Hand-over after the visit to the assembly hall.

The customer screws long, flat products together by hand and can't find enough people for the job. They need a screwdriving workstation with a six-axis collaborative arm. It takes each product from the line, holds it, drives the screws and passes it on. We deliver 50 a year. The arm is ours to design.

- **Product:** 1728 x 219 x 96 mm, 8 kg. Variants up to 290 mm wide are coming. It arrives and leaves 800 mm above the floor, ±5 mm.
- **Screws:** M3 x 8 and M4 x 9, cross-recessed pan heads to ISO 7045, steel and stainless. The two sizes run in separate batches. Tightening torque is up to 1.2 Nm, with one screw every 8 s.
- **Where:** anywhere across the product's width, over 1200 mm of its length without moving it on. Products stop several millimetres out of place, yet the bit must meet its hole within 0.3 mm.
- **Other tools:** 7 kg at the arm's flange, which must follow ISO 9409-1-50-4-M6.
- **Space:** 2.1 m along the line and 1.6 m across it, drawers and doors shut and without the arm's sweep. 300 kg at most. Whatever we bring in must pass a 900 mm doorway, and two people must be able to move the part with the arm.
- **Supply:** 230 V from a 16 A socket, 2.8 kW connected load. Shop air at 0.4 to 0.6 MPa.
- **People:** they work beside it without a fence and want to teach positions by leading the arm by hand. An emergency stop must take the power from everything that can squeeze or turn, and a trapped hand must then come free without tools.
- **Operator's place:** a screen with a VESA 100 mount, and a keyboard that can be put away.
- **Surroundings:** dry hall, two shifts. Small screws get dropped, and they must not reach live parts.

---

**Two units, and where the arm stands**

The doorway decides the layout. One frame for everything would be about 1.3 m across. I split the station into a cabinet with arm, electrics and screen, and a conveyor table docked behind it. The cabinet is 797 mm across its depth, from the screen's edge to the docking bars. The table is 653 mm across with its far lane in.

I measure y from the cabinet's front. The widest product's far edge then lies at y = 1138. In the cabinet's middle, at y = 350, the arm would need √(600² + 788²) = 990 mm to reach the far corner. At y = 550 it needs √(600² + 588²) = 840 mm, so the base goes there.

I choose links of 490 and 360 mm. While driving, the wrist is 161 mm above the shoulder, which leaves √(850² − 161²) = 835 mm. With the wrist's 150 mm side offset, the flange axis reaches 848 mm, and the bit, 145 mm beside it, 993 mm. Links of 400 and 300 mm would bring the bit to 843 mm, with nothing to spare.

The arm could tip the cabinet toward the conveyor. The cabinet weighs about 150 kg and its centre lies 0.29 m in front of the rear feet, so it resists with 427 Nm. The shoulder's peak torque is 330 Nm. The cabinet withstands that torque even undocked. Hard braking adds a sideways force at shoulder height, so the arm only works docked, and a dock switch must keep its contactors open until then. One that only sees the table wouldn't know whether the two dock screws are in, so its kind and place still have to be worked out.

The cabinet frame is welded from 40 x 40 x 3 tube, with a 10 mm steel deck under the arm. Four castors hang 12.5 mm clear of the floor until the levelling feet are wound up. A sealed sheet roof under the arm deck catches dropped screws, and its leads pass through membrane grommets. The front deck's two cable holes have closed membranes as well, since star-slit grommets would leave 12 mm open over the computer.

**Six joints from one layout**

Planetary gears are the alternative to strain-wave gears. But 3 arcminutes of backlash at 993 mm of reach is 0.87 mm, and I'm allowed 0.3. All joints get strain-wave sets of 100:1, in three sizes.

At full stretch 7 kg puts 7 × 9.81 × 0.977 = 67 Nm on J2. The arm's own weight adds about 80 Nm by estimate, so J2 holds 147 Nm. With the 3 kg screwdriving head it holds 109 Nm.

| Joints | Gravity load with 7 kg | Rated / peak torque | Motor power needed / fitted | Brake × 100 |
|---|---|---|---|---|
| J1, J2 | 0 / 147 Nm | 137 / 330 Nm | 615 / 700 W | 250 Nm |
| J3 | about 52 Nm | 67 / 157 Nm | 300 / 400 W | 120 Nm |
| J4 to J6 | up to about 24 Nm, at J4 with the load 100 mm off centre | 24 / 54 Nm | 144 / 150 W | 50 Nm |

The power column is rated torque at full speed (180°/s, and 240°/s in the wrist), with 70% gear efficiency. The wrist motors' 4% of reserve hangs on that assumption, so their heating has to be measured, and the wrist slowed if they run too hot. Driving loads the wrist less: the 60 N for an M4 screw act up to 150 + 145 mm beside J4 and give 18 Nm. The cylinder's largest thrust, 120 N, would give 35 Nm, which is over the rated torque but under the peak.

Each module has a frameless motor on a hollow shaft, a disc brake, a crossed roller bearing and two encoders. The output passes through a spoked torque sensor, which lets a person lead the arm by the handle on its wrist. Eight M6 screws on a 97 mm circle carry J2's peak: 330 / 0.0485 / 8 = 850 N each. With about 15 kN of preload, friction holds 2.2 kN. But each head then presses on the cast link with 15 000 / 44 = 340 MPa, above A356's yield of about 200 MPa. Friction needs only 5.7 kN, so a lower preload must still be worked out. The bearings' tilting load still has to be checked against their maker's rating.

Power, data and air run inside the arm, since loose lines would catch on people and products. A slowly turning tube guards them from the fast motor shaft. In the wrist, loose coils give the leads over 500 mm between plugs, so 175° of turn twists them by less than 350° per metre.

For 50 arms a year I sand cast the six links in A356, each on one core, and machine only joints, mounting faces, holes, rims, windows and catches. Milling them from solid would waste most of the block. The upper arm's plain tube, 105 mm across with 4.5 mm walls, has a section modulus of 34 cm³, so 330 Nm gives 10 MPa. Pouring sets the wall there; the open sections under the covers still have to be checked. Covers are printed in PA12, which needs no moulds. Five snap in for service; the wrist's and the base's are screwed on.

**Holding a stainless screw**

A magnetic bit can't hold stainless screws. Blowing screws through a hose would take a second hose and jaw for the second size. I pick them by vacuum from two feeders on the cabinet. The screw sits wholly inside a sprung nozzle, its head 10 mm up, so the nozzle lands first. The nozzle can give 12 mm, and its spring (0.36 N/mm, compressed 10 mm when fitted) presses with 3.6 to 7.9 N.

The arm could push the bit itself, but the force would then depend on its pose. A 16 mm air cylinder pushes the slide instead: 201 mm² gives 40 N at 0.2 MPa for M3 and 60 N at 0.3 MPa for M4. The spindle gives 1.4 Nm rated and 4 Nm peak at 500 rpm. A camera 54 mm beside the bit finds the hole. Nozzle and bit are changed by hand between batches, and the spare pair lies in the keyboard drawer. The head's plates are milled 6061.

**Lanes and jaws**

One wide belt would still need a moving guide and a moving clamp. With two narrow belts, the far belt, guide and clamp move out together by 100 mm. That takes products from 219 to 319 mm wide. A Tr12x3 screw moves the lane. Its lead angle is 5°, so it holds its place at a friction of 0.15. The table is bolted from slotted profile. The lanes' beams are slotted profile too, and their slots hold the pulley plates, stands and clamps.

The near jaw runs to the end of its stroke and is the datum. Its two 16 mm pistons give 160 N at 0.4 MPa. The far jaw is reduced to 0.25 MPa, or 100 N, so it can't push the datum back. Drawn right back, the jaws would leave 16 and 20 mm beside the product, enough for a finger. A stop block in front of each cylinder lets them open only 3 mm. With the guides' 1 mm of play that leaves 4 mm at most, too little for a finger. Each belt drive is rated at 4 Nm, or 100 N at the pulley, where 8 kg at a friction of 0.4 needs 31 N.

**Power and the stop**

All joints at rated torque and full speed draw 1.96 kW, or 41 A at 48 V. The supply gives 50 A, and 75 A in peaks, so the controller plans moves within 65 A for the arm. The stop drops two contactors and an air dump valve. The arm, screwdriver, belts and lane drive lose power, the brakes close and all three cylinders go slack. Held on, the braking resistor would turn 48² / 2 = 1.15 kW into heat. A thermal switch on it therefore opens one of the safety relay's stop channels at 100 °C, which drops the contactors.

**Assembly**

Modules are built aside, slid into their links and bolted from the base outward. Cables follow, then the tool flange, the base lid and the covers. The head goes on with four M6 screws. Both units are levelled and then docked.

**Against the brief**

- Volume: the processes suit 50 a year; not costed.
- Product size and width: met, 219 to 319 mm.
- Height: met; the belts stand at 803 mm, within 800 ± 5, and the feet trim them.
- Screws: met for both sizes and metals, with a change by hand; the nozzles' 5.8 and 8.2 mm bores take heads of 5.6 and 8 mm.
- Torque: met, 1.4 Nm rated against 1.2.
- 8 s a screw: to be tested. Two swings of 177° take about 2.5 s, 16 turns of an M3 take 1.9 s, and strokes and approaches about 1.7 s. Near people the arm must be slower, so the feeders must stand closer to the lanes. Whether both swings then fit into 8 − 1.9 − 1.7 = 4.4 s has to be tried at the speed allowed there.
- 1200 mm work length: met for reach, 993 mm against 840.
- 0.3 mm: to be tested with the calibrated camera.
- 7 kg: missed for continuous holding at full stretch, where J2 needs 147 Nm against 137 rated. It can pass through that pose. Would the customer accept holding 7 kg only out to (137 − 80) / (7 × 9.81) = 0.83 m? J4 has no reserve when the load is 100 mm off centre, so the customer must also agree to that limit, or J4 needs a larger gear. The flange has the standard's bolt circle, threads, pin and pilot diameter. Its rim is 100 mm across for the ports, so the last 6 mm are stepped down to the standard's 63, which leaves 0.75 mm of wall outside the room for J6's screw heads.
- Floor space: met, 1.90 x 1.37 m of the 2.1 x 1.6, with the lane at its widest.
- Mass: 270 kg by estimate, to be weighed.
- Doorway: met, 797 mm of 900 with the arm folded. Moving by two people: to be tested, about 180 kg on castors.
- Supply: 230 V is met. The two supplies can deliver 2.64 kW, and at the usual 90% efficiency they would then draw 2.93 kW. The computer therefore spaces the work so that the 48 V supply averages no more than 47 A, and the two draw (47 × 48 + 240) / 0.9 = 2.77 kW. That keeps within 2.8 kW if they reach 90%; to be tested. Air pressure is met for the cylinders: the feed needs 0.3 MPa and the datum jaw more than the far one's 0.25, and the shop gives at least 0.4. Whether the ejector still picks up screws at 0.4 MPa has to be tried.
- Work without a fence: missed at full speed, where 180°/s at 840 mm is 2.6 m/s. A scanner must slow the arm near people, to a speed found by measuring its contact forces, and a safety-rated speed monitor must stop it if it goes faster.
- Leading by hand: to be tested.
- Two shifts: wear of nozzle, bit and belts to be tested; the life of the joints' gears, bearings and leads still has to be worked out from the work cycle.
- Emergency stop: met; only the guarded cooling fans keep turning.
- Freeing a hand: met at the nozzle and jaws, which go slack. Missed at the arm, whose brakes open only under motor power, after a reset, and at the far lane, whose screw holds its place. The arm needs a held button that opens one brake at a time without motor power, while a second person bears its weight so that it can't drop on the hand; how far it then sinks has to be tested. The far lane needs a hand latch at its nut that opens even under the screw's full thrust.
- Screen and keyboard: met, VESA 100 and a drawer.
- Dropped screws: met, over the switchgear by the roof and over the 24 V computer by the front deck with its closed grommets.

There are also some weak spots. The joints have no hard stops, only software limits, so a fault could overwind their leads; stops must be added. The jaws still need a risk assessment: behind both guides, the gap to the pusher closes from 9 to 6 mm, and behind the far one to 2 mm when no product is there. How hot the braking resistor gets before its thermal switch opens has to be tested. The strain gauge rings must be made to order, and the large sheets are deburred by hand.

The model below doesn't have the dock switch, scanner, speed monitor, closer feeders, brake button, lane latch and joint stops yet. Its release waits for these seven, and for the customer's answer on the 7 kg.

design.py (build123d, millimetres) builds the pieces and their assembly, and ends with product, the parts list, where each made piece names the folder of its shop programs. Its other words: bodies: what moves as one, the first standing still; joins: how the copies of a body hold; joints: a tree, each at 0 in the pose drawn; stops: copies that meet at the end of a range; couples: gears, screws, belts and cables; followers: pushed along until they touch; springs: their two ends; cables: drawn only; order: each copy with the way it comes from, and how far; show: about six seconds of the product at work; yearly: how many are made in a year; spec: the ratings, loads, sizes and flows of such a product; drives: what moves each axis; tools: tool points with their payload. Part 1 of 7:

FILE: design.py
"""Screwdriving station: a six-axis cobot with a vacuum screwdriver and camera, on a cabinet that is docked to a twin-belt conveyor."""

import functools
import math
from collections import defaultdict, namedtuple
from contextlib import contextmanager

from build123d import *


# ---- Places and patterns ----
ADD, CUT, KEEP = Mode.ADD, Mode.SUBTRACT, Mode.INTERSECT
CENTRE, HERE = [(0, 0)], Location()
WAYS = {"x": (1, 0, 0), "y": (0, 1, 0), "z": (0, 0, 1), "-x": (-1, 0, 0), "-y": (0, -1, 0), "-z": (0, 0, -1)}


def spots(at, level, axis="z"):
    """Places whose z points along the axis, at that level on it; at gives the two other coordinates in the order x, y, z."""
    k = "xyz".index(axis[-1])
    return [Location(Plane((*p[:k], level, *p[k:]), WAYS["y" if k == 0 else "x"], WAYS[axis])) for p in at]


def spot(level, axis="z", at=(0, 0)):
    return spots([at], level, axis)[0]


def circle(d, count, start=0, about=(0, 0)):
    turns = [math.radians(start + 360 * k / count) for k in range(count)]
    return [(about[0] + d / 2 * math.cos(t), about[1] + d / 2 * math.sin(t)) for t in turns]


def span(size, middle=0):
    return tuple(sorted(size)) if isinstance(size, tuple) else (middle - size / 2, middle + size / 2)


def grid(us, vs):
    return [(u, v) for u in us for v in vs]


def about(origin, points):
    return [(origin[0] + u, origin[1] + v) for u, v in points]


# ---- Standard sizes ----
PITCH = {2: 0.4, 2.5: 0.45, 3: 0.5, 4: 0.7, 5: 0.8, 6: 1, 8: 1.25, 10: 1.5, 12: 1.75}
CLEAR = {2: 2.4, 2.5: 2.9, 3: 3.4, 4: 4.5, 5: 5.5, 6: 6.6, 8: 9, 10: 11}
CAP_HEAD = {2: 3.8, 2.5: 4.5, 3: 5.5, 4: 7, 5: 8.5, 6: 10, 8: 13, 10: 16}  # ISO 4762
BUTTON_HEAD = {3: 5.7, 4: 7.6, 5: 9.5, 6: 10.5, 8: 14}  # ISO 7380
SUNK_M3 = 6.72  # ISO 10642
HEX_KEY = {2: 1.5, 2.5: 2, 3: 2.5, 4: 3, 5: 4, 6: 5, 8: 6, 10: 8}
COUNTERBORE = {3: 6.5, 4: 8, 5: 10, 6: 11, 8: 15}
DRILL_POINT = 0.3  # of the diameter, at 118 degrees
LEAD_IN, RIVET_WALLS = 0.4, 2  # a rivet nut's hole is its thread and both walls
SLIP, EASY, BOND = 0.04, 0.12, 0.05  # play on the diameter: a turned pilot, a pilot in a casting, a glue line
PRESS, SEAT = 0.02, 0.01  # grip on the diameter: a press fit, a ball bearing's ring
SNUG = 0.02  # play on the diameter: a locating dowel, a floating bearing ring, a bonded hub
DRAFT = math.tan(math.radians(1.5))
DECK_Z = 700

# ---- Slotted profile, 40 series with 8 mm slots ----
CELL, SLOT_WIDTH, SLOT_LIP, SLOT_DEPTH, CORE_D, KEY_HOLE = 40, 8.2, 4.3, 12.2, 6.8, 7
Profile = namedtuple("Profile", "cells length thread across_x across_y")  # M8 depth in the cores; key holes as (y, z) and (x, z)

# ---- Cabinet ----
CAB_WIDTH, CAB_DEPTH, FRAME_Z, TUBE, TUBE_WALL, TUBE_RADIUS = 800, 700, (135, 680), 40, 3, 4
POST_X, POST_YS, RAIL_ZS = (CAB_WIDTH - TUBE) / 2, (TUBE / 2, CAB_DEPTH - TUBE / 2), (FRAME_Z[0] + TUBE / 2, FRAME_Z[1] - TUBE / 2)
CORNER_PLATE, FOOT_INSET, CASTOR_X, CASTOR_HOLES = (250, 100, 15), 60, 198, grid(span(74), span(53))
CASTOR_TRAIL, CASTOR_AXLE_Z, CASTOR_WHEEL = 35, 50, (75, 30)
FEET = grid(span(CAB_WIDTH - 2 * FOOT_INSET), (FOOT_INSET, CAB_DEPTH - FOOT_INSET))
PLATE_Z = FRAME_Z[0] - CORNER_PLATE[2]
DOOR_GAP, DOOR_DEPTH, DOOR_SHEET, PIN_INSET, PIN_DEPTH, DOOR_STOP = 2, 20, 1.5, 17, 7.5, (12, 15, 10)
DOOR_Z, DOOR_HEIGHT = sum(FRAME_Z) / 2, FRAME_Z[1] - FRAME_Z[0] - 2 * (TUBE + DOOR_GAP)
FRONT_DOOR, SIDE_DOOR = (CAB_WIDTH - 2 * TUBE - 3 * DOOR_GAP) / 2, CAB_DEPTH - 2 * (TUBE + DOOR_GAP)
PIN_HOLE, LEFT_MARKS, RIGHT_MARKS = 6.5, [(-1, 1), (1, 1), (1, -1)], [(1, 1)]
LOCK_INSET, LOCK_Y, LOCK_PEG, CAM_REACH, CAM_T = 66, 22, 48, 80, 5
VENT_X, VENT_Y, VENT_COLUMNS, VENT_ROWS, VENT_PITCH, VENT_SLOT, VENT_SLANT = 58, -76, 8, 17, (30.3, 6.5), (23, 4.5), 15
FAN_PLATE_T, VENT_SCREWS, FAN_XS, FAN_SCREWS = 3, grid(span(246, VENT_X), span(132, VENT_Y)), span(121, VENT_X), [(-52.5, -52.5), (52.5, 52.5)]
FRONT_DECK, FRONT_DECK_Z, DECK_SHEET, ARM_DECK_Y, ARM_DECK_T = 350, 698, 2, 353, 10
FRONT_DECK_HOLES, FRONT_SPARE_HOLE = grid(span(776), (58, 328)) + grid(span(676), [12]), (-367, 276)  # over the left, right and front rails
CROSS_RAIL_Y, PAD_SIZE = 373, (60, 40, 10)
PAD_HOLES = grid((-POST_X, -145, 145, POST_X), (CROSS_RAIL_Y, POST_YS[1]))
SPARE_HOLES = {8.5: [(74, 682), (174, 682), (274, 682), (-274, 682), (340, 622), (340, 480), (-342, 622)],
               10.5: [(129, 632), (129, 472), (99, 632), (99, 472), (169, 624), (329, 632), (329, 472), (-331, 632), (-313, 632)],
               4.2: [(169, 542), (210, 542), (249, 542), (224, 522), (348, 522), (174, 361), (194, 361)]}
GROMMETS, GROMMET_HOLE = [(282, 304), (-60, 270), (-335, 540)], 44
GROMMET_LEADS = [(4, 6), (-4, 4)]  # the monitor's and the M3 feeder's, in the second grommet: distance from its middle, and diameter
BUTTONS, BUTTON_HOLE = {"Stop": (-237, 68), "Reset": (-321, 71), "Start": (-321, 131)}, 22.3
TOWER_AT, TOWER_HOLES, TOWER_D, LAMP_Z, LAMP_HEIGHT = (367, 282), grid(span(38), span(38)), 50, 410, 56
DRAWER_X, DRAWER_WIDTH, DRAWER_Y, DRAWER_HEIGHT, CHEEK, RUNNER = 123, 504, (4, 228), 48, 14, (12, 200, 27)
DRAWER_MID, TRAY_WIDTH = sum(DRAWER_Y) / 2, DRAWER_WIDTH - 2 * (CHEEK + RUNNER[0])
CHEEK_HOLES, RUNNER_HOLES, DRAWER_TRAVEL = grid(span(DRAWER_WIDTH - 10), (-101, 0, 101)), (-80, 60), 150
MONITOR, MONITOR_AT, MONITOR_TILT, MONITOR_BACK, VESA = (542, 317, 16), (DRAWER_X, 97, 946), 45, 32, grid(span(100), span(100))  # VESA 100
COLUMN, COLUMN_Y, VESA_T = (120, 50), 42, 3
COLUMN_TOP = MONITOR_AT[2] - MONITOR_AT[1] + COLUMN_Y - (MONITOR_BACK + VESA_T) / math.cos(math.radians(MONITOR_TILT))
HOOD_T, DECK_GAP = 4, FRONT_DECK_Z - DECK_SHEET - FRAME_Z[1]
HOOD_Z = FRONT_DECK_Z + DRAWER_HEIGHT + HOOD_T
GAUGE_AT, CLIP_AT, PAIR_20 = (214, 308), (336, 361), grid(span(20), [0])
FEEDERS, FEEDER_HOLES = [(-278, 403), (-225, 295)], grid(span(80), [0])
PANEL_Y, PANEL_SCREWS, DIN_ZS, DIN_SCREWS = CAB_DEPTH - TUBE - 2, grid(span(400), RAIL_ZS), (300, 500), [137.5 * k for k in range(-2, 3)]
# The two DIN rails from left to right, each device with its width, height and depth
DEVICES = [{"Mains terminals": (36, 85, 48), "Breaker": (36, 85, 70), "Mains filter": (45, 95, 75), "Supply 48 V": (170, 125, 150), "DC breaker": (45, 85, 70), "Supply 24 V": (63, 125, 114),
            "Terminal row": (90, 60, 48)},
           {"Safety relay": (45, 100, 115), "Input-output unit": (120, 100, 75), "Stepper drive": (120, 118, 85), "Contactor": (55, 85, 90), "Contactor 2": (55, 85, 90)}]
DEVICE_START, DEVICE_GAP, SUPPLY_FOOT = DIN_SCREWS[0] + 10, 8, (16, 2)
DEVICE_AT = {name: (DEVICE_START + sum(size[0] + DEVICE_GAP for size in list(row.values())[:k]) + width / 2, z, height)
             for z, row in zip(DIN_ZS, DEVICES) for k, (name, (width, height, _)) in enumerate(row.items())}
SUPPLY_HOLES = grid(span(140), span(DEVICE_AT["Supply 48 V"][2] + SUPPLY_FOOT[0]))
SUPPLY_SCREWS = about(DEVICE_AT["Supply 48 V"], SUPPLY_HOLES)
ROOF_T, ROOF_LAP, ROOF_SCREWS, ROOF_HOLE = 1.5, 12, grid((-300, 0, 300), (CROSS_RAIL_Y, POST_YS[1])), 20  # under the arm deck
FLOOR_Z, FLOOR_GLANDS, PC_AT, PC_HOLES = FRAME_Z[0] + TUBE + 2, grid((-247, -130, -90, -50, -10, 60, 135, 25, 98), [470]), (0, 250), grid(span(270), span(140))
PLUG_Y, EARTH_AT, TAB_HEIGHT, FRAME_TAB, DECK_TABS = 300, (DIN_SCREWS[0], 220), 9, (-225, 560), grid([-180], (330, 430))
PANEL_NUTS, ROOF_LEADS = grid(DIN_SCREWS, DIN_ZS) + SUPPLY_SCREWS + [EARTH_AT], [GROMMETS[2], DECK_TABS[1]]
ISOLATOR_AT, ISOLATOR, ISOLATOR_SCREWS, ISOLATOR_PLATE = (-180, 195), (48, 46, 55), grid(span(36), span(36)), (64, 4)  # in the left side door
DOCK_X, DOCK_Y, DOCK_T = CAB_WIDTH / 2 - CELL, CAB_DEPTH + CELL / 2, 15
DOCK_POST = Profile(2, DECK_Z - PLATE_Z, 20, [], [])

# ---- Arm: axes and pose ----
BASE_AT = (0, 550)
SHOULDER_HEIGHT, UPPER_LENGTH, FORE_LENGTH, WRIST_OFFSET, FLANGE_DROP = 296, 490, 360, 150, 127
SWING, LIFT, TOOL_TURN = 40, 11, 30  # J1 from +x, the stretched arm above level, the tool from +x
JOINT_RANGE, ELBOW_RANGE, RATIO = 175, 165, 100
SEAM_GAP = 1
SLIDE_RING_T, FOAM_T, FOAM_ROOM = 0.3, 1, 0.7  # foam seals are squeezed by 30%


class Module:
    """Sizes of a joint module; z runs inward from its output face"""

    def __init__(self, size, m, outside, mount_circle, split, ring_bore, out_m, out_circle, spline, spline_circle, spline_width, cup, boss, hub_circle, pocket,
                 sensor_z, face_z, floor_z, seat_z, barrel, stator, stator_length, shaft, shaft_bearing, seal, tube, tube_bearing, board, socket_r, web, hub_screws, wire, lead_hole, screw_lengths):
        vars(self).update({k: v for k, v in locals().items() if k != "self"})
        self.boss_z = sensor_z + 3
        self.cup_z = self.boss_z + m + 1
        self.bearing_z = floor_z + 7
        self.stator_z = floor_z + 16
        self.end_z = self.stator_z + stator_length + 5
        self.brake_z = self.end_z + 6
        self.shield_z = self.brake_z + 12
        self.board_z = self.shield_z + 7
        self.top_z = self.board_z + BOARD_THICKNESS
        self.head_face = out_circle + CAP_HEAD[out_m] + 1
        self.nose_z = floor_z - spline_width
        self.air_gap = round((stator + shaft) / 2) - 1
        self.mount_holes, self.hold_holes, self.mount_pin = circle(mount_circle, 8, 22.5), circle(mount_circle, 2), circle(mount_circle, 1, 90)
        self.out_holes, self.sensor_holes, self.out_pin = circle(out_circle, 8, 22.5), circle(out_circle, 2), circle(out_circle, 1, 90)
        self.spline_holes, self.hub_holes = circle(spline_circle, 8), circle(hub_circle, hub_screws, 270 + 180 / hub_screws)
        self.end_holes, self.post_holes = circle((barrel + stator) / 2, 4, 20), circle(board - 9, 4, 45)
        self.lead_holes, self.lead_way = circle(stator - 8, 2, 90), [(0, (stator - lead_hole) / 2 - 1.5)]
        self.flat = shaft / 2 - 1.8
        self.track = shaft + 5
        self.retainer_z, self.retainer_holes = self.bearing_z + 7, circle(shaft_bearing + 5, 4)
        self.tube_bore = tube - 2.5
        self.windows = circle(pocket[0], pocket[2])


BOARD_THICKNESS, POST_HEIGHT, PIN_D, PIN_LENGTH = 1.6, 6, 3, 8
WAVE_ROOM, WAVE_SHEET, ENCODER_Z, ENCODER_STEP = 1, 0.3, (3.5, 4.3), 0.8  # the encoder rings lie so far behind the shield
ENCODER_LIFT = 0.8  # the motor's encoder ring stands on its hub, so far clear of the shield
RETAINER_T, RETAINER_NIP = 1.5, 0.1  # the front bearing stands so far out of its seat
TUBE_BREAK, LINER_WALL, LINER_FLARE = 0.3, 0.3, (3, 0.6, 1)  # the flare's growth in diameter, its distance from the tube's end and its radius
SIZE_32 = Module(32, m=5, outside=134, mount_circle=123, split=109, ring_bore=85, out_m=6, out_circle=97, spline=110, spline_circle=100, spline_width=14, cup=82, boss=52, hub_circle=40,
                 pocket=(67, 15, 12), sensor_z=9, face_z=26, floor_z=50, seat_z=55, barrel=110, stator=94, stator_length=26, shaft=40, shaft_bearing=52, seal=52, tube=20, tube_bearing=27,
                 board=96, socket_r=35.5, web=10, hub_screws=12, wire=2.6, lead_hole=7, screw_lengths=dict(spline=25, hold=25, hub=16, out=30, mount=55))
SIZE_25 = Module(25, m=4, outside=100, mount_circle=92, split=82, ring_bore=65, out_m=4, out_circle=73, spline=85, spline_circle=75, spline_width=10, cup=62, boss=40, hub_circle=31,
                 pocket=(52, 10, 14), sensor_z=7, face_z=21, floor_z=40, seat_z=45, barrel=83, stator=68, stator_length=22, shaft=30, shaft_bearing=42, seal=42, tube=17, tube_bearing=23,
                 board=78, socket_r=27, web=8, hub_screws=12, wire=2, lead_hole=5.5, screw_lengths=dict(spline=16, hold=20, hub=14, out=25, mount=45))
SIZE_17 = Module(17, m=3, outside=82, mount_circle=74, split=64, ring_bore=46, out_m=3, out_circle=55, spline=60, spline_circle=54, spline_width=7, cup=44, boss=30, hub_circle=22,
                 pocket=(37.5, 6.4, 16), sensor_z=6, face_z=18, floor_z=32, seat_z=36, barrel=66, stator=54, stator_length=18, shaft=25, shaft_bearing=37, seal=37, tube=12, tube_bearing=18,
                 board=64, socket_r=25, web=5, hub_screws=10, wire=1.8, lead_hole=5, screw_lengths=dict(spline=12, hold=16, hub=12, out=20, mount=35))

# ---- Arm: links. Each lies in its own x-y plane: x along the tube, y along the stub that leads to a seam ----
LINK_WALL, COVER_WALL, RIM, CAST_STOCK, PILOT_DEPTH = 4.5, 2.5, 4, 2, 1.5
COVER_EDGE = 0.5  # a cover's edge is rounded, so that its tail doesn't run out to a feather
GASKET_T, GASKET_ROOM, LIP_PLAY = 2, 1.4, 0.3  # between a cover and the milled rim and window
LEDGE, LEDGE_PAD, LEDGE_CUT, WINDOW_DEPTH = 9, 20, (25, 5, 2), 16  # a catch's ledge under the seam; the disc cutter's diameter, width and bite
BARB, BARB_WIDTH, TONGUE_WIDTH, TONGUE_ROOT, LONG_WINDOW = 0.8, 10, 24, 8, 80
Bend = namedtuple("Bend", "stub seam inner outer crotch corner")  # the stub's radius and length, the tube's two flanks, the radii inside and outside the bend
Lid = namedtuple("Lid", "line window axis")  # the cover's seam, the opening as (x, radius) of one or two circles, the way the cover goes on
SHOULDER_BEND, SHOULDER_TUBE = Bend(75, 87, 77, 77, 6, 88), [(174, 0, 77)]  # tubes: (x, middle y, radius)
UPPER_ROOT, UPPER_TIP, UPPER_SIDE, UPPER_STEP = Bend(74.5, 85, 44, 76, 20, 74), Bend(55, 103, 53, 55, 18, 55), 173, -15
UPPER_TUBE = [(149, -21.5, 54.5), (202, -22.5, 53), (256, -22, 52.5), (310, -20.5, 52.5), (363, -18.5, 53)]
ELBOW_BEND, ELBOW_TUBE = Bend(55, 84, 53, 54, 16, 56), [(98, -0.5, 52), (125, 0, 50.5), (151, 0, 50)]
FORE_BEND, FORE_TUBE = Bend(54, 90, 52, 52, 14, 53), [(184, 0, 50)]
WRIST_BEND, WRIST_TUBE = Bend(54, 59, 51, 51, 4, 100), [(85, 0, 51)]
SHOULDER_LID = Lid([(-85, 11), (0, -32), (105, -84)], ((0, 52), (40, 25)), "y")
ROOT_LID = Lid([(-85, -21), (0, -41), (100, -60), (190, -84)], ((0, 55), (95, 22)), "y")
TIP_LID = Lid([(328, -82), (379, -46), (425, -29), (490, -24), (555, -34)], ((490, 44), (402, 20)), "y")
ELBOW_LID = Lid([(-65, -7), (0, -21), (50, -35), (112, -58)], ((0, 40), (52, 16)), "y")
FORE_LID = Lid([(-65, -11), (0, -27), (120, -58)], ((0, 35), (45, 14)), "y")
WRIST_LID = Lid([(-62, 31), (-22, 21), (13, 0), (70, -60)], ((0, 40),), "x")
HANDLE = [(94, -36), (94, 56, 50), (56, 92, 16), (83, 107, 3), (83, 113, 3)]  # (diameter, height above J5)
KEY_SIZE, KEY_Y, HANDLE_SEAM = (48, 26), 9, 41
CAP_SCREW_AT, CAP_SCREW_Z, CAP_SINK, CAP_LUG, LUG_PLAY = (20, 8), 53.4, 1, (14, 6.3), 0.2  # behind the wrist
CAP_LIP_END, CAP_SEAT_X, WINDOW_CUTTER = 28, 57, 20  # the wrist's window is milled as far round and down as the lip goes
INSERT_D, INSERT_HOLE, INSERT_Z = 4.6, 4.2, (34.4, 38.4)  # over the knurl, and as printed
NECK_D, BAND_D, BAND_WIDTH, HUB_D, HUB_LENGTH, HUB_SCREWS = 94, (92, 99), 25, 84, 24, 6
J1_Z, J2_Y, J3_Y, J4_X, J5_Y, J6_X = 69, 140, 127, 152, 107, 104  # each module's output face, J1's above the deck, the others' in the link that houses them
BASE_D, BASE_NECK, BASE_HEIGHT, BASE_SKIRT, BASE_FOOT, BASE_CIRCLE, SPOT_FACE = 248, 154, 121, 72, 14, 220, 18
BASE_BOLTS, BASE_LID_HOLES = circle(BASE_CIRCLE, 4, 45), circle(187, 4, 45)
BASE_PINS, BASE_PIN = circle(226, 2, 90), (6, 20)
BASE_SLOT, BASE_PIN_DEPTH = (8, BASE_PIN[0] + SNUG), BASE_PIN[1] - ARM_DECK_T + 1  # the second dowel's slot
BASE_LID_D, BASE_LID_Z, BASE_LID_T = 199, 6, 3
PANEL_WIDTH, PANEL_Z, PANEL_HOLES = 92, (10, 58), grid(span(76), [34])
CONTROL_SIZE, CONTROL_HOLES, SHUNT_X, INLET_X = (70, 110), grid(span(62), span(102)), -64, 60
ARM_INLET = (BASE_AT[0] + INLET_X, BASE_AT[1])
SHUNT, SHUNT_HOLES, INLET_THREAD, INLET_DEPTH, INLET_RIM, INLET_PLUG = (47, 65, 24), grid(span(37), span(35)), 32, 12, 2.5, (25, 8, 45)
THERMAL_SWITCH = (8, 20, 4)  # on top of the brake resistor
CONTROL_SOCKETS, TOOL_SOCKETS = {"inlet": (14, 38), "bus": (0, 0), "resistor": (-16, 42)}, {"bus": (0, -4.5), "tool": (0, 4.5)}
PEG_D, PEG_ASIDE, PEG_SPANS = 3, 2.3, {4: 16, 6: 21.7, 8: 27.4, 10: 33.1}  # the pegs of the Mega-Fit sockets, by their ways
CONTROL_WAYS, TRUNK_SOCKETS = {"inlet": 10, "bus": 10, "resistor": 4}, {32: (10, (1, -1)), 25: (8, [1]), 17: (0, [])}  # a drive board's: ways, and sides
PHASE_SOCKETS = {32: (6, 37.5, 1), 25: (4, 26.5, -1)}  # the motor sockets of J1 to J3: ways, distance from the axis, and the side of the pegs
FLANGE_D, FLANGE_BOLTS, FLANGE_PIN, FLANGE_PILOT = 100, circle(50, 4, 45), circle(50, 1, 0), 31.5  # ISO 9409-1-50-4-M6
FLANGE_STEP = (63, 6)  # the standard's outside diameter, and how far the face stands out from the rim
FLANGE_LENGTH, FLANGE_SKIRT = FLANGE_DROP - J6_X, J6_X - WRIST_TUBE[0][0] - SEAM_GAP
TOOL_BOARD_D, TOOL_BOARD_HOLES, FLANGE_ROOM = 39, circle(31, 4, 45), (42, 13)
Port = namedtuple("Port", "at thread bore")  # in the flange's rim, with threads of 1 mm pitch
PORT_LEVEL, AIR_LEVEL, PORT_DEPTH, PORT_DRILLED, PORT_SHANK = -7, -5.5, 8, 11, 6
TOOL_PORT, AIR_PORT = Port(spot(FLANGE_D / 2, "y", (0, PORT_LEVEL)), 12, 7), Port(spot(FLANGE_D / 2, "x", (0, AIR_LEVEL)), 8, 5)
NIPPLE_AT, NIPPLE_THREAD, NIPPLE_HEXAGON, NIPPLE_WALL = spot(FLANGE_ROOM[0] / 2 - 0.2, "-x", (0, AIR_LEVEL)), (3, 4), (4.5, 2.5), 6  # the air port's inner end
PLUG_OUTLET, AIR_OUTLET = (28, 0, 23), (-16, 0, 8.5)  # where lead and hose leave them

J1_IN_SHOULDER, J1_ON_BASE = spot(SHOULDER_HEIGHT - J1_Z, "-x"), spot(J1_Z)
J2_IN_SHOULDER, J2_ON_UPPER = spot(J2_Y, "-y"), spot(UPPER_SIDE - J2_Y, "y")
J3_IN_ELBOW, J3_ON_UPPER = spot(J3_Y, "-y") * Rot(0, 0, 180), spot(UPPER_SIDE - J3_Y, "y", (UPPER_LENGTH, 0))
J4_IN_ELBOW, J4_ON_FORE = spot(J4_X, "-x") * Rot(0, 0, 90), spot(FORE_LENGTH - J4_X, "x")
J5_IN_FORE, J5_ON_WRIST = spot(J5_Y, "-y"), spot(WRIST_OFFSET - J5_Y, "y")
J6_IN_WRIST, J6_ON_FLANGE = spot(J6_X, "-x") * Rot(0, 0, 90), Rot(0, 0, 180)

# ---- Screwdriving head: the origin is the middle of the flange's face, the bit lies toward +x ----
BIT_X, FEED_STROKE, NOZZLE_GIVE, FLANGE_SEAT = 145, 25, 12, -7
HEAD_WIDTH, HEAD_PLATE_T, UPRIGHT_X, UPRIGHT_Z, UPRIGHT_SCREWS = 64, 14, (66, 76), (-28, 80), grid(span(44), [-7])
FEED_RAIL_Z, FEED_RAIL_SCREWS, FEED_BLOCK_Z = (-24, 76), range(10, 100, 25), 30  # MGN12
SLIDE_X, SLIDE_WIDTH, SLIDE_Z = (89, 99), 40, (-32, 85)
SHELF_Z, SHELF_SCREWS, SERVO_HOLES = (58, 68), grid(span(28), [63]), circle(34, 4, 45)
NOSE_Z, NOSE_SCREWS, SLEEVE_D, BUSH_OUTSIDE = (-32, -12), grid(span(14), [-22]), 10, 12
SHELF_PINS, NOSE_PINS = grid(span(12), [sum(SHELF_Z) / 2]), grid([0], span(12, sum(NOSE_Z) / 2))
FLOAT_HEIGHT, FLOAT_STUD, FLOAT_GRIP = 11, 7, 6  # the floating joint on the piston rod
SLEEVE_TOP, SPRING_Z, SLEEVE_END, NOZZLE_Z, NOZZLE_PITCH, BIT_D, BIT_TIP = 2, -56, -68, (-60, -116), 0.75, 4, -105
SLEEVE_HEAD, PORT_Z, KEEPER_AT, NOZZLE_BORE = 24, -7.5, (-9, 0), {4: 8.2, 3: 5.8}  # 0.2 over the heads of ISO 7045
NOZZLE_CORE, NOZZLE_MOUTH = 7.2, 15
BIT_END, BIT_FLAT, SERVO_FLAT, HEAD_SUNK, WORK_SCREW = 45, 1.4, 3.5, 10, 9  # a screw lies wholly inside the sprung nozzle, which lands first
GUIDE_TOP = SLEEVE_TOP + 6
COUPLING_D, COUPLING_Z, BIT_SCREWS, SHAFT_SCREW = 16, (GUIDE_TOP + NOZZLE_GIVE, 56), grid([0], (31, 39)), [(0, 50)]
CHANGE_TRAY, CHANGE_YS, CHANGE_FLOOR = (166, 36, 10), (-7, 10), 2  # in the drawer
BRIDGE_Z, BRIDGE_EDGE, BRIDGE_SCREWS, FEED_AT, PROBE_AT = (105, 115), -50, grid([84], span(HEAD_WIDTH - 10)), (94, 12), (80, -42)
ROD_END, END_SWITCH_ZS = SLIDE_Z[1] + FLOAT_HEIGHT - FLOAT_GRIP - BRIDGE_Z[1], span(FEED_STROKE, 48)  # from the top of the bridge
CYLINDER_FLATS, THROTTLE_OUTLET = 17, (15, 0, 8)  # where the hose leaves a flow control
CYLINDER_PORTS = [spot(-CYLINDER_FLATS / 2, "-x", (0, 94)) * Rot(0, 0, 90), spot(CYLINDER_FLATS / 2, "y", (0, 9))]
STOP_SCREW_AT, STOP_SCREW_LENGTH = (96, -22), 40
REDUCER = ((88, 106), (HEAD_WIDTH / 2, HEAD_WIDTH / 2 + 15), (88, BRIDGE_Z[1]))  # behind the bridge
REDUCER_SCREWS, REDUCER_PORTS = (grid(span(10, sum(REDUCER[0]) / 2), [z]) for z in (sum(BRIDGE_Z) / 2, 98))
PILLAR_X, PILLAR_T, PILLAR_FOOT, PILLAR_SCREWS = (UPRIGHT_X[1], 90), 9, 58, grid([0], (64, 74))
FLAG_T, FLAG_SCREWS, VALVE_SCREWS, EJECTOR_SCREWS = 3, grid([95], (-15, -5)), grid((75, 86), [110]), grid((95, 104), [110])
HEAD_BOX, HEAD_BOX_SCREWS = ((66, 100), (HEAD_WIDTH / 2, HEAD_WIDTH / 2 + 15), (10, 55)), grid([71], (16, 48))
CAMERA_AT, CAMERA_Z, LENS_Z, LIGHT_Z, CAMERA_PLATE_Y = (132, -52.5), (66, 108), 18, (-8, 11), (-38, -32)
CAMERA_SCREWS, CAMERA_PLATE_SCREWS, LIGHT_SCREWS = grid(span(18, CAMERA_AT[0]), (74, 96)), grid([71], (40, 52)), grid(span(16, CAMERA_AT[0]), [-35])

# ---- Table ----
TABLE_AT, TABLE_SIZE, TABLE_Z, TOP_T, LEG_Z, FOOT_PLATE_T, DOCK_RISE = (-20, 1020), (1800, 520), 604, 8, 113, 12, 28
LEG_X, LEG_Y, LEG_LENGTH = TABLE_SIZE[0] / 2 - CELL, (TABLE_SIZE[1] - CELL) / 2, TABLE_Z - TOP_T - LEG_Z
LEGS = grid(span(2 * LEG_X), span(2 * LEG_Y))
LEG_CORES = [(x + u, y) for x, y in LEGS for u in span(CELL)]
LEG = Profile(2, LEG_LENGTH, 14, grid([0], (LEG_LENGTH - 20, LEG_LENGTH - 60)), grid(span(CELL), (20, LEG_LENGTH - 20)))
LONG_RAIL = Profile(2, 2 * (LEG_X - CELL), 24, [], [])
UPPER_END_RAIL = Profile(1, 2 * LEG_Y - CELL, 24, [], [])
LOWER_END_RAIL = Profile(2, UPPER_END_RAIL.length, 24, grid([0], span(CELL, UPPER_END_RAIL.length / 2)), [])
END_SLOTS, EDGE_SLOTS = grid((-880, -840, 840, 880), (-150, 0, 150)), grid((-777, -627, 627, 777), span(2 * LEG_Y))

# ---- Lanes: x as in the station, y from the beam's middle, z from the pulleys' axes ----
NEAR_Y, FAR_Y, LANE_Z, WIDTH_TRAVEL = 868, 1023, 760, 100
HEAD_X, TAIL_X, PULLEY_D, PULLEY_WIDTH, BELT_T, BELT_WIDTH, SIDE_T = 891, -898, 80, 39, 3, 38, 10
BEAM_X = TAIL_X + 48
BEAM = Profile(2, HEAD_X - 48 - BEAM_X, 0, [], [])
BRACKET_XS, BRACKET_WIDTH, BRACKET_HOLES, BRACKET_OUT, BRACKET_T = (-794, 787), 48, grid(span(30), span(CELL)), 30, 4
SIDE_HOLES = grid(span(70), span(CELL))
HEAD_PLATE_HOLES = grid((-60, -38), (0, 24))
PULLEY_BEARING = (15, 32, 9)  # 6002
DRIVE_CENTRES, DRIVE_ANGLE, TIMING_Y = 135, 45, (36, 52)
TIMING_D, PINION_D = 37, 27.5  # HTD 5M, 24 and 18 teeth
TIMING_FLAT, TIMING_HUB, TIMING_SCREW = 6, (TIMING_Y[0] - 2, TIMING_Y[1] + 2), [(0, sum(TIMING_Y) / 2)]
MOTOR_AT = circle(2 * DRIVE_CENTRES, 1, 180 + DRIVE_ANGLE, (HEAD_X, 0))[0]
MOTOR_SIZE, MOTOR_PILOT, MOTOR_HOLES = (86, 80), 73, grid(span(69.6), span(69.6))  # NEMA 34; their backs stay 35 apart, over the finger gap of ISO 13854
GUARD, GUARD_EARS = ((-158, 32), 52, 32), [(-12, 34), (-105, -34)]
MOTOR_SLOT, MOTOR_TRAVEL = (20, 7.2), 8
PILOT_RECESS, SHAFT_WAY = 2, 22  # only the shaft passes the motor plate
TAIL_SLOT, TAIL_SINK, TAIL_NOTCH = 38, (16, 5), (5, 14)  # the axle's travel; width and depth of the room for its screw's head
GUIDE, GUIDE_Z = (1900, 15, 40), 830
WORK, WORK_AT, GUIDE_PLAY = (1728, 219, 96), (-24, 957.5), 1
STAND_XS, STAND, STAND_HOLES, STAND_SLOTS = span(1360, TABLE_AT[0]), (80, 60, 10), (-29, 0, 29), grid(span(50), (-22, -47))
STAND_SLOT = 16
RAIL_Y, RAIL_SCREWS, CARRIAGE_HEIGHT, CARRIAGE_HOLES = (865, 1245), range(40, 380, 60), 28, grid(span(32), (-20, -52))
SCREW_Z, GEARMOTOR_Y, GEARMOTOR_HOLES, SCREW_Y, SCREW_LEAD = 28, (801, 863), grid((-95, 48), (-50, -12)), (890, 1215), 3
NUT_HOLES, COUPLING_CLAMPS, PILLOW_HOLES = circle(32, 4, 45), grid([9.5], span(22)), grid(span(46), [SCREW_Y[1] - 10])
THRUST_Y, THRUST_FOOT, THRUST_HOLES = 952, (90, 22, 8), grid(span(68), [0])
THRUST_WIDTH, JOURNAL, DRIVE_END, LOCK_THREAD = 24, 8, 6, 9
NUT_PLATE_Y, SWITCH_X, SWITCH_LENGTH, SWITCH_GAP = FAR_Y + CELL / 2, TABLE_AT[0] + 28, 16, 2
NUT_ENDS = {-1: NUT_PLATE_Y, 1: NUT_PLATE_Y + SIDE_T + WIDTH_TRAVEL}  # the nut plate's faces at the two ends of its travel
SWITCH_YS = [y + side * (SWITCH_GAP + SWITCH_LENGTH / 2) for side, y in NUT_ENDS.items()]
WIDTH_STOP, WIDTH_STOP_X, WIDTH_STOP_HOLES = (14, 36, 14), TABLE_AT[0] - 30, grid([0], span(18))
LEAD_HOLES = grid((-180, 560), [985])  # under the workpiece
SENSOR_X, SENSOR_SCREWS, VALVE_YS = 908, grid([920], span(26)), (1000, 1065)
AIR_UNITS, AIR_UNIT_ZS = {"Regulator": 987, "Valve block": 1040, "Dump valve": 1120}, (-32, -48)

# ---- Side clamps: y from the face that carries them, z from the pulleys' axes ----
CLAMP_X, CLAMP_STROKE, CLAMP_WIDTH, CLAMP_BASE_Z, CLAMP_BAR, CLAMP_BOLTS = 349, 20, 200, (-1, 9), (268, 15, 34), grid(span(244), [CELL / 2])
CLAMP_RESERVE = 4  # the far jaw meets the work this far before its stroke ends
JAW_OPENING, JAW_STOP_SCREWS = 3, grid(span(44), [-65])  # the opening on each side of the work is too small for a finger
PUSHER_Y, PUSHER_TOP, PAD_Y, PAD_Z, PAD_SCREWS = (-54, -42), 55, -20, (35, 49.5), grid((-90, -45, 0, 45, 90), [43])
ROD_AT, ROD_D, ROD_LENGTH, BUSH_Y, BUSH_D, BUSH_HOLES = grid(span(156), [31]), 16, 96, (-100, -85), 28, circle(38, 4, 45)  # LMK16
BAR_SCREWS, BLOCK_SCREWS = grid((-80, 0, 80), [-CLAMP_BAR[1] / 2]), grid(span(16), [sum(BUSH_Y) / 2])
CYLINDER_Y, CYLINDER_SCREWS, YOKE_SCREWS, PORT_YS = (-179, -79), grid([0], (-149, -109)), grid(span(34), [20]), (-165, -118)
PUSHER_SLOT, PUSHER_SLOTS, BASE_END_HOLES = (19, 10), grid(span(80), [23]), grid((-24, -8, 8, 24), [sum(CLAMP_BASE_Z) / 2])


# ---- Features ----
def block(x, y, z, mode=ADD, on=HERE):
    """A box; each size is a width about the origin, or (from, to)."""
    sides = [span(s) for s in (x, y, z)]
    with Locations(on * Pos(*(a for a, _ in sides))):
        Box(*(b - a for a, b in sides), align=Align.MIN, mode=mode)


def rod(d, levels, at=CENTRE, axis="z", mode=ADD, on=HERE):
    low, high = span(levels)
    with Locations(*(on * p for p in spots(at, (low + high) / 2, axis))):
        Cylinder(d / 2, high - low, mode=mode)


def holes(d, levels, at=CENTRE, axis="z", on=HERE):
    rod(d, levels, at, axis, CUT, on)


def outline(corners):
    """A sketch through (u, v) or (u, v, r): r rounds that corner, a negative r chamfers it."""
    with BuildSketch() as sketch:
        with BuildLine():
            Polyline(*(c[:2] for c in corners), close=True)
        make_face()
        for size in sorted({c[2] for c in corners if len(c) > 2 and c[2]}):
            tips = [sketch.vertices().sort_by_distance((*c[:2], 0))[0] for c in corners if c[2:] == (size,)]
            fillet(tips, size) if size > 0 else chamfer(tips, -size)
    return sketch.sketch


def prism(corners, levels, axis="z", mode=ADD, on=HERE):
    """An outline, extruded along the axis."""
    low, high = span(levels)
    base = on * (spot(high, "-y") if axis == "y" else spot(low, axis))
    extrude(base * outline(corners), high - low, dir=Plane(base).z_dir, mode=mode)


def pad(u, v, levels, radius, axis="z", mode=ADD, on=HERE):
    """A rectangle with rounded corners, extruded along the axis."""
    (u0, u1), (v0, v1) = span(u), span(v)
    prism([(u0, v0, radius), (u1, v0, radius), (u1, v1, radius), (u0, v1, radius)], levels, axis, mode, on)


def hexagon(flats, levels, at=(0, 0), axis="z", mode=ADD):
    prism(circle(flats / math.cos(math.pi / 6), 6, about=at), levels, axis, mode)


def slots(length, width, levels, at=CENTRE, axis="z", angle=0, mode=CUT):
    low, high = span(levels)
    with BuildSketch(*spots(at, low, axis)) as sketch:
        SlotOverall(length, width, rotation=angle)
    extrude(sketch.sketch, high - low, dir=WAYS[axis], mode=mode)


def turned(*corners, mode=ADD, on=HERE):
    """A profile of (diameter, z), revolved; a third number rounds or chamfers that corner."""
    revolve(on * (Plane.XZ * outline([(c[0] / 2, *c[1:]) for c in corners])), on.z_axis, mode=mode)


@functools.cache
def blind_hole(d, depth, pilot, beyond):
    with BuildPart() as hole:
        turned((0, 0), (d, 0), (d, -depth), (pilot, -depth), (pilot, -depth - beyond), (0, -depth - beyond - DRILL_POINT * pilot))
    return hole.part


def tapped(m, depth, at, level, axis="z", on=HERE):
    """Blind threads in the face that looks along the axis, drilled three pitches deeper."""
    add([on * p * blind_hole(m, depth, round(m - PITCH[m] + 0.001, 2 if m < 3 else 1), 3 * PITCH[m]) for p in spots(at, level, axis)], mode=CUT)


def reamed(d, depth, at, level, axis="z", on=HERE, beyond=1):
    add([on * p * blind_hole(d, depth, round(d - 0.16, 1), beyond) for p in spots(at, level, axis)], mode=CUT)


def counterbored(m, levels, seat, at, axis="z", on=HERE):
    """Clearance holes through levels, with room for a cap head from the first level to the seat."""
    holes(CLEAR[m], levels, at, axis, on)
    holes(COUNTERBORE[m], (levels[0], seat), at, axis, on)


def countersunk(m, depth, places):
    """For ISO 10642 heads."""
    with Locations(*places):
        with Locations((0, 0, -depth / 2)):
            Cylinder(CLEAR[m] / 2, depth, mode=CUT)
        Cone(0, 1.12 * m, 1.12 * m, align=(Align.CENTER, Align.CENTER, Align.MAX), mode=CUT)


def folded(line, thickness, levels, axis):
    """A strip of sheet along a middle line with square corners, bent at an inner radius of one thickness."""
    ways = [(Vector(*b) - Vector(*a)).normalized() for a, b in zip(line, line[1:])]
    sides = {1: [], -1: []}
    for point, before, after in zip(line, ways[:1] + ways, ways + ways[-1:]):
        left = Vector(0, 0, 1).cross(before + after) * (thickness / 2 / (1 + before.dot(after)))
        turn = round(before.cross(after).Z, 6)
        for side, corners in sides.items():
            corners.append((point[0] + side * left.X, point[1] + side * left.Y, bool(turn) * thickness * (1 if turn * side > 0 else 2)))
    prism(sides[1] + sides[-1][::-1], levels, axis)


# ---- Standard parts ----
def make_cap_screw(m, length):
    with BuildPart() as screw:
        turned((0, -length), (m, -length, -0.1 * m), (m, 0), (CAP_HEAD[m], 0), (CAP_HEAD[m], m, -0.1 * m), (0, m))
        hexagon(HEX_KEY[m], (0.45 * m, m), mode=CUT)
    return screw.part


def make_button_screw(m, length):
    head = BUTTON_HEAD[m]
    with BuildPart() as screw:
        turned((0, -length), (m, -length, -0.1 * m), (m, 0), (head, 0), (head, 0.08 * m), (0.9 * head, 0.22 * m), (0.45 * head, 0.55 * m), (0, 0.55 * m))
        hexagon(0.625 * m, (0.2 * m, m), mode=CUT)
    return screw.part


def make_countersunk_screw(m, length):
    with BuildPart() as screw:
        turned((0, -length), (m, -length, -0.1 * m), (m, -0.62 * m), (2.24 * m, 0), (0, 0))
        hexagon(0.625 * m, (-0.44 * m, 0), mode=CUT)
    return screw.part


def make_set_screw(m, length):
    with BuildPart() as screw:
        turned((0, -length), (m, -length, -0.12 * m), (m, 0), (0, 0))
        hexagon(m / 2, (-m / 2, 0), mode=CUT)
    return screw.part


def make_dowel(d, length):
    with BuildPart() as pin:
        turned((0, 0), (d, 0, -0.3), (d, length, -0.3), (0, length))
    return pin.part


def make_nut(m, flats, height):
    with BuildPart() as nut:
        hexagon(flats, (0, height))
        holes(m, (0, height))
    return nut.part


def make_ring(bore, outside, levels):
    with BuildPart() as ring:
        rod(outside, levels)
        holes(bore, levels)
    return ring.part


def make_rivet_nut(m):
    """Flush with the sheet at z = 0."""
    with BuildPart() as nut:  # its thin head and the fold behind the sheet are left off
        turned((m + 0.6, 0), (m + RIVET_WALLS, 0), (m + RIVET_WALLS, -2 * m - 2, -0.3), (m, -2 * m - 2), (m, -m), (m + 0.6, -m))
    return nut.part


def make_bearing_ring(bore, outside, width, inner):
    split, seat, groove = bore + 0.32 * (outside - bore) + (0 if inner else 0.06), bore if inner else outside, 0.12 * (outside - bore)
    with BuildPart() as ring:
        turned((seat, 0), (split, 0), (split, 0.4 * width), (split - groove, width / 2), (split, 0.6 * width), (split, width), (seat, width))
    return ring.part


# ---- Profiles ----
def slot_outline():
    """A T-slot in a face at y = 0."""
    half = [(SLOT_WIDTH / 2, 1), (SLOT_WIDTH / 2, -SLOT_LIP), (10, -SLOT_LIP), (10, -7.5), (5.3, -SLOT_DEPTH)]
    return outline([(-u, v) for u, v in half] + half[::-1])


def cores(cells):
    return grid(span(CELL) if cells == 2 else [0], [0])


def profile_section(cells):
    with BuildSketch() as section:
        RectangleRounded(cells * CELL, CELL, 2)
        for turn, faces in ((0, grid([x for x, _ in cores(cells)], [CELL / 2])), (-90, [(cells * CELL / 2, 0)])):
            add([Rot(0, 0, back) * Pos(*at) * Rot(0, 0, turn) * slot_outline() for at in faces for back in (0, 180)], mode=CUT)
        with Locations(*cores(cells)):
            Circle(CORE_D / 2, mode=CUT)
        with GridLocations(cells * CELL - 10, CELL - 10, 2, 2):
            Rectangle(6, 6, mode=CUT)
        if cells == 2:
            half = [(7.5, -17.5), (7.5, -11), (12.5, -6), (12.5, 6), (7.5, 11), (7.5, 17.5)]
            add(outline(half + [(-u, -v) for u, v in half]), mode=CUT)
    return section.face()


def make_profile(bar):
    with BuildPart() as profile:
        extrude(profile_section(bar.cells), bar.length, dir=WAYS["z"])
        if bar.thread:
            holes(8, (0, bar.thread), cores(bar.cells))
            holes(8, (bar.length - bar.thread, bar.length), cores(bar.cells))
        for at, axis in ((bar.across_x, "x"), (bar.across_y, "y")):
            if at:
                holes(KEY_HOLE, 2 * CELL, at, axis)
    return profile.part


def make_slot_nut(m):
    """z = 0 is the profile's face, and the slot runs along x."""
    half = [(3.9, -2.3), (3.9, -SLOT_LIP), (8, -SLOT_LIP), (8, -7.5), (5.2, -10.3)]
    with BuildPart() as nut:
        prism(half + [(-u, v) for u, v in half[::-1]], 20, "x")
        holes(m, (-11, 0))
    return nut.part


# ---- Cabinet ----
def box_tube(size, levels, axis):
    pad(*size, levels, TUBE_RADIUS, axis)
    pad(*(s - 2 * TUBE_WALL for s in size), levels, TUBE_RADIUS - TUBE_WALL, axis, CUT)


def pan(width, height, depth, t):
    """A sheet with its face at z = 0 and four edges folded down; the corners stay open."""
    for size, other, axis in ((width, height, "y"), (height, width, "x")):
        edge = (size - t) / 2
        folded([(-edge, -depth), (-edge, -t / 2), (edge, -t / 2), (edge, -depth)], t, other - 5 * t, axis)

def make_front_post():
    with BuildPart() as post:
        box_tube((TUBE, TUBE), FRAME_Z[1] - FRAME_Z[0], "z")
    return post.part


def make_rear_post():
    with BuildPart() as post:
        add(make_front_post())
        holes(5, (0, TUBE), grid([0], (-223, -73, 77, 227)), "x")
    return post.part


def make_front_rail():
    with BuildPart() as rail:
        box_tube((TUBE, TUBE), CAB_WIDTH - 2 * TUBE, "x")
        pivot, bolt = FRONT_DOOR + DOOR_GAP / 2 - PIN_INSET, DOOR_GAP / 2 + PIN_INSET
        holes(6.1, (-TUBE, 0), grid((-pivot, -bolt, bolt, pivot), [PIN_DEPTH - TUBE / 2]))
        holes(5 + RIVET_WALLS, (0, TUBE), about((0, -POST_YS[0]), FRONT_DECK_HOLES[4:]))
    return rail.part


def make_rear_rail():
    with BuildPart() as rail:
        box_tube((TUBE, TUBE), CAB_WIDTH - 2 * TUBE, "x")
        holes(5 + RIVET_WALLS, (-TUBE, 0), [(x, 0) for x, _ in PANEL_SCREWS[::2]], "y")
        holes(4, (0, TUBE), [(x, 0) for x, _ in ROOF_SCREWS[::2]])
    return rail.part


def make_side_rail():
    with BuildPart() as rail:
        box_tube((TUBE, TUBE), CAB_DEPTH - 2 * TUBE, "y")
        holes(6.1, TUBE, [(TUBE / 2 - PIN_DEPTH, SIDE_DOOR / 2 - PIN_INSET)])
        holes(5 + RIVET_WALLS, TUBE, [(x - POST_X, y - CAB_DEPTH / 2) for x, y in FRONT_DECK_HOLES if x > 0])
    return rail.part


def make_corner_plate():
    """The cabinet's corner is the origin."""
    length, width, t = CORNER_PLATE
    with BuildPart() as plate:
        pad((0, length), (0, width), t, 3)
        holes(30, t, [(FOOT_INSET, FOOT_INSET)])
        holes(8, t, [(CAB_WIDTH / 2 - CASTOR_X + x, FOOT_INSET + y) for x, y in CASTOR_HOLES] + grid([TUBE / 2], (20, 55)))
    return plate.part


def make_tower_pad():
    """Carries a knock on the tower past the thin deck into the frame."""
    with BuildPart() as plate:
        pad(TOWER_D + 4, TOWER_D + 4, (0, DECK_GAP), 3)
        holes(30, (0, DECK_GAP))
        holes(4, (0, DECK_GAP), TOWER_HOLES)
    return plate.part


def make_earth_tab():
    with BuildPart() as tab:
        pad(14, 10, (0, 1), 2)
        block(0.8, 6.3, (1, TAB_HEIGHT))
    return tab.part


def deck_pads():
    return [Pos(x, y) * Rot(0, 0, 180 * (y > CROSS_RAIL_Y) if abs(x) == POST_X else 90) for x, y in PAD_HOLES]


def make_deck_pad():
    with BuildPart() as plate:
        pad(PAD_SIZE[1], (-TUBE / 2, PAD_SIZE[0] - TUBE / 2), (0, PAD_SIZE[2]), 2)
        holes(8, (0, PAD_SIZE[2]))
    return plate.part


def make_door_stop():
    with BuildPart() as stop:
        block(*DOOR_STOP)
    return stop.part


def door_pins(width, sides):
    return [side * (width / 2 - PIN_INSET) for side in sides]


def pin_marks(corners):
    """Outlines, engraved where the front doors' pins are welded in."""
    return [(span(20, door_pins(FRONT_DOOR, [side])[0]), span(52, end * (DOOR_HEIGHT / 2 - 30))) for side, end in corners]


def make_door(width, pins, lock=0, vent=0, marks=(), isolator=False):
    """pins, lock and vent: the sides, as seen from outside, on which they lie."""
    with BuildPart() as door:
        pan(width, DOOR_HEIGHT, DOOR_DEPTH, DOOR_SHEET)
        if pins:
            holes(PIN_HOLE, DOOR_HEIGHT, grid(door_pins(width, pins), [-PIN_DEPTH]), "y")
        for (x0, x1), (y0, y1) in pin_marks(marks):
            with BuildPart(mode=CUT):
                block((x0 - 0.1, x1 + 0.1), (y0 - 0.1, y1 + 0.1), (-0.3, 0))
                block((x0 + 0.1, x1 - 0.1), (y0 + 0.1, y1 - 0.1), (-0.3, 0), CUT)
        if lock:
            holes(BUTTON_HOLE, 4, [(lock * (width / 2 - LOCK_INSET), LOCK_Y)])
            holes(8.3, 4, [(lock * (width / 2 - LOCK_INSET), LOCK_Y - LOCK_PEG)])
        if vent:
            (left, right), (low, high), rise = *map(span, VENT_SLOT), math.tan(math.radians(VENT_SLANT))
            herringbone = {side: outline([(x, y + side * rise * x) for x, y in ((left, low), (right, low), (right, high), (left, high))]) for side in (-1, 1)}
            with BuildSketch() as grille:
                for side, slot in herringbone.items():
                    with Locations((vent * VENT_X + side * VENT_PITCH[0] / 2, VENT_Y)), GridLocations(2 * VENT_PITCH[0], VENT_PITCH[1], VENT_COLUMNS // 2, VENT_ROWS):
                        add(slot)
            extrude(grille.sketch, DOOR_SHEET, dir=WAYS["-z"], mode=CUT)
            holes(CLEAR[3], 4, [(vent * x, y) for x, y in VENT_SCREWS])
        if isolator:
            holes(12, 4, [ISOLATOR_AT])
            holes(CLEAR[4], 4, about(ISOLATOR_AT, ISOLATOR_SCREWS))
    return door.part


def make_isolator():
    """z = 0 is the door's face."""
    width, height, depth = ISOLATOR
    with BuildPart() as switch:
        pad(width, height, (-DOOR_SHEET - depth, -DOOR_SHEET), 2)
        holes(4, (-DOOR_SHEET - 9, 0), ISOLATOR_SCREWS)
        holes(8, (-20, 0))
    return switch.part


def make_isolator_plate():
    size, t = ISOLATOR_PLATE
    with BuildPart() as plate:
        pad(size, size, (0, t), 4)
        holes(CLEAR[4], (0, t), ISOLATOR_SCREWS)
        holes(10.1, (0, t))
    return plate.part


def make_isolator_knob():
    face = ISOLATOR_PLATE[1] + 0.1
    with BuildPart() as knob:
        turned((0, 0), (10, 0), (10, face), (38, face), (38, face + 6, 1), (0, face + 6))
        slots(36, 12, (face + 6, face + 24), mode=ADD)
        holes(7, 12, [(8, face + 15)], "y")  # for a padlock
        block(5, 5, (-18, 0))  # the cam in the switch that it turns is left out
    return knob.part


def make_pin_case():
    """A weld-on spring pin; y = 0 is the door's edge."""
    with BuildPart() as case:
        pad(26, 12, (-53.5, -3.5), 1, "y")
        holes(6.1, (-50, 0), axis="y")
    return case.part


def make_door_pin():
    with BuildPart() as pin:
        turned((0, -38), (6, -38), (6, 8, -1), (0, 8), on=spot(0, "y"))
    return pin.part


def make_lock_case():
    with BuildPart() as case:
        slots(92, 32, (0, 7), [(0, -LOCK_PEG / 2)], angle=90, mode=ADD)
        fillet(case.edges().group_by(Axis.Z)[-1], 2.5)
        rod(22, (-14, 0))
        rod(8, (-5, 0), [(0, -LOCK_PEG)])
        holes(12.1, (-14, 7))
    return case.part


def make_lock_handle():
    with BuildPart() as lever:
        slots(82, 24, (7.2, 10), [(0, -LOCK_PEG / 2 - 1)], angle=90, mode=ADD)
        rod(24, (10, 12))
        rod(15, (10, 11), [(0, -LOCK_PEG + 4)])
        block(1.5, span(8, 4 - LOCK_PEG), (9, 11), CUT)
        rod(12, (-DOOR_DEPTH, 7.2))
        block(8, 8, (-DOOR_DEPTH - 2.7, -DOOR_DEPTH))
        holes(6, (-DOOR_DEPTH - 3, -DOOR_DEPTH + 9))
    return lever.part


def make_lock_cam(crank):
    with BuildPart() as cam:
        folded(about((0, -CAM_T / 2), [(-12, 0), *([(22, 0), (50, -crank)] if crank else []), (CAM_REACH, -crank)]), CAM_T, 24, "y")
        block(8.3, 8.3, (-CAM_T, 0), CUT)
    return cam.part


def make_fan_plate():
    with BuildPart() as plate:
        pad(span(262, VENT_X), span(148, VENT_Y), (-FAN_PLATE_T, 0), 4)
        holes(114, (-FAN_PLATE_T, 0), grid(FAN_XS, [VENT_Y]))
        holes(3, (-FAN_PLATE_T, 0), VENT_SCREWS + [(x + u, VENT_Y + v) for x in FAN_XS for u, v in FAN_SCREWS])
    return plate.part


def make_fan():
    with BuildPart() as fan:
        pad(120, 120, (-25, 0), 5)
        holes(114, (-25, 0))
        rod(42, (-25, -2))
        for k in range(7):
            block((18, 58.5), 26, 1.5, on=Pos(0, 0, -13) * Rot(0, 0, 360 * k / 7) * Rot(40, 0, 0))
        counterbored(3, (-25, 0), -4, FAN_SCREWS)
    return fan.part


def make_cabinet_floor():
    with BuildPart() as floor:
        pad(CAB_WIDTH - 60, (TUBE + 4, PANEL_Y - 10), (-2, 0), 3)
        for x, y in FEET:  # the corners are cut away, for the stems when the feet are wound up
            pad(span(100, x + math.copysign(30, x)), span(100, y + math.copysign(30, y - CAB_DEPTH / 2)), (-2, 0), 10, mode=CUT)
        holes(20.3, (-2, 0), FLOOR_GLANDS)
        holes(4 + RIVET_WALLS, (-2, 0), [(PC_AT[0] + x, PC_AT[1] + y) for x, y in PC_HOLES])
    return floor.part


def make_electrical_panel():
    with BuildPart() as panel:
        pad(590, (FRAME_Z[0] + 5, FRAME_Z[1] - 5), (0, 2), 4, "y")
        holes(CLEAR[5], (0, 2), PANEL_SCREWS, "y")
        holes(4 + RIVET_WALLS, (0, 2), PANEL_NUTS, "y")
    return panel.part
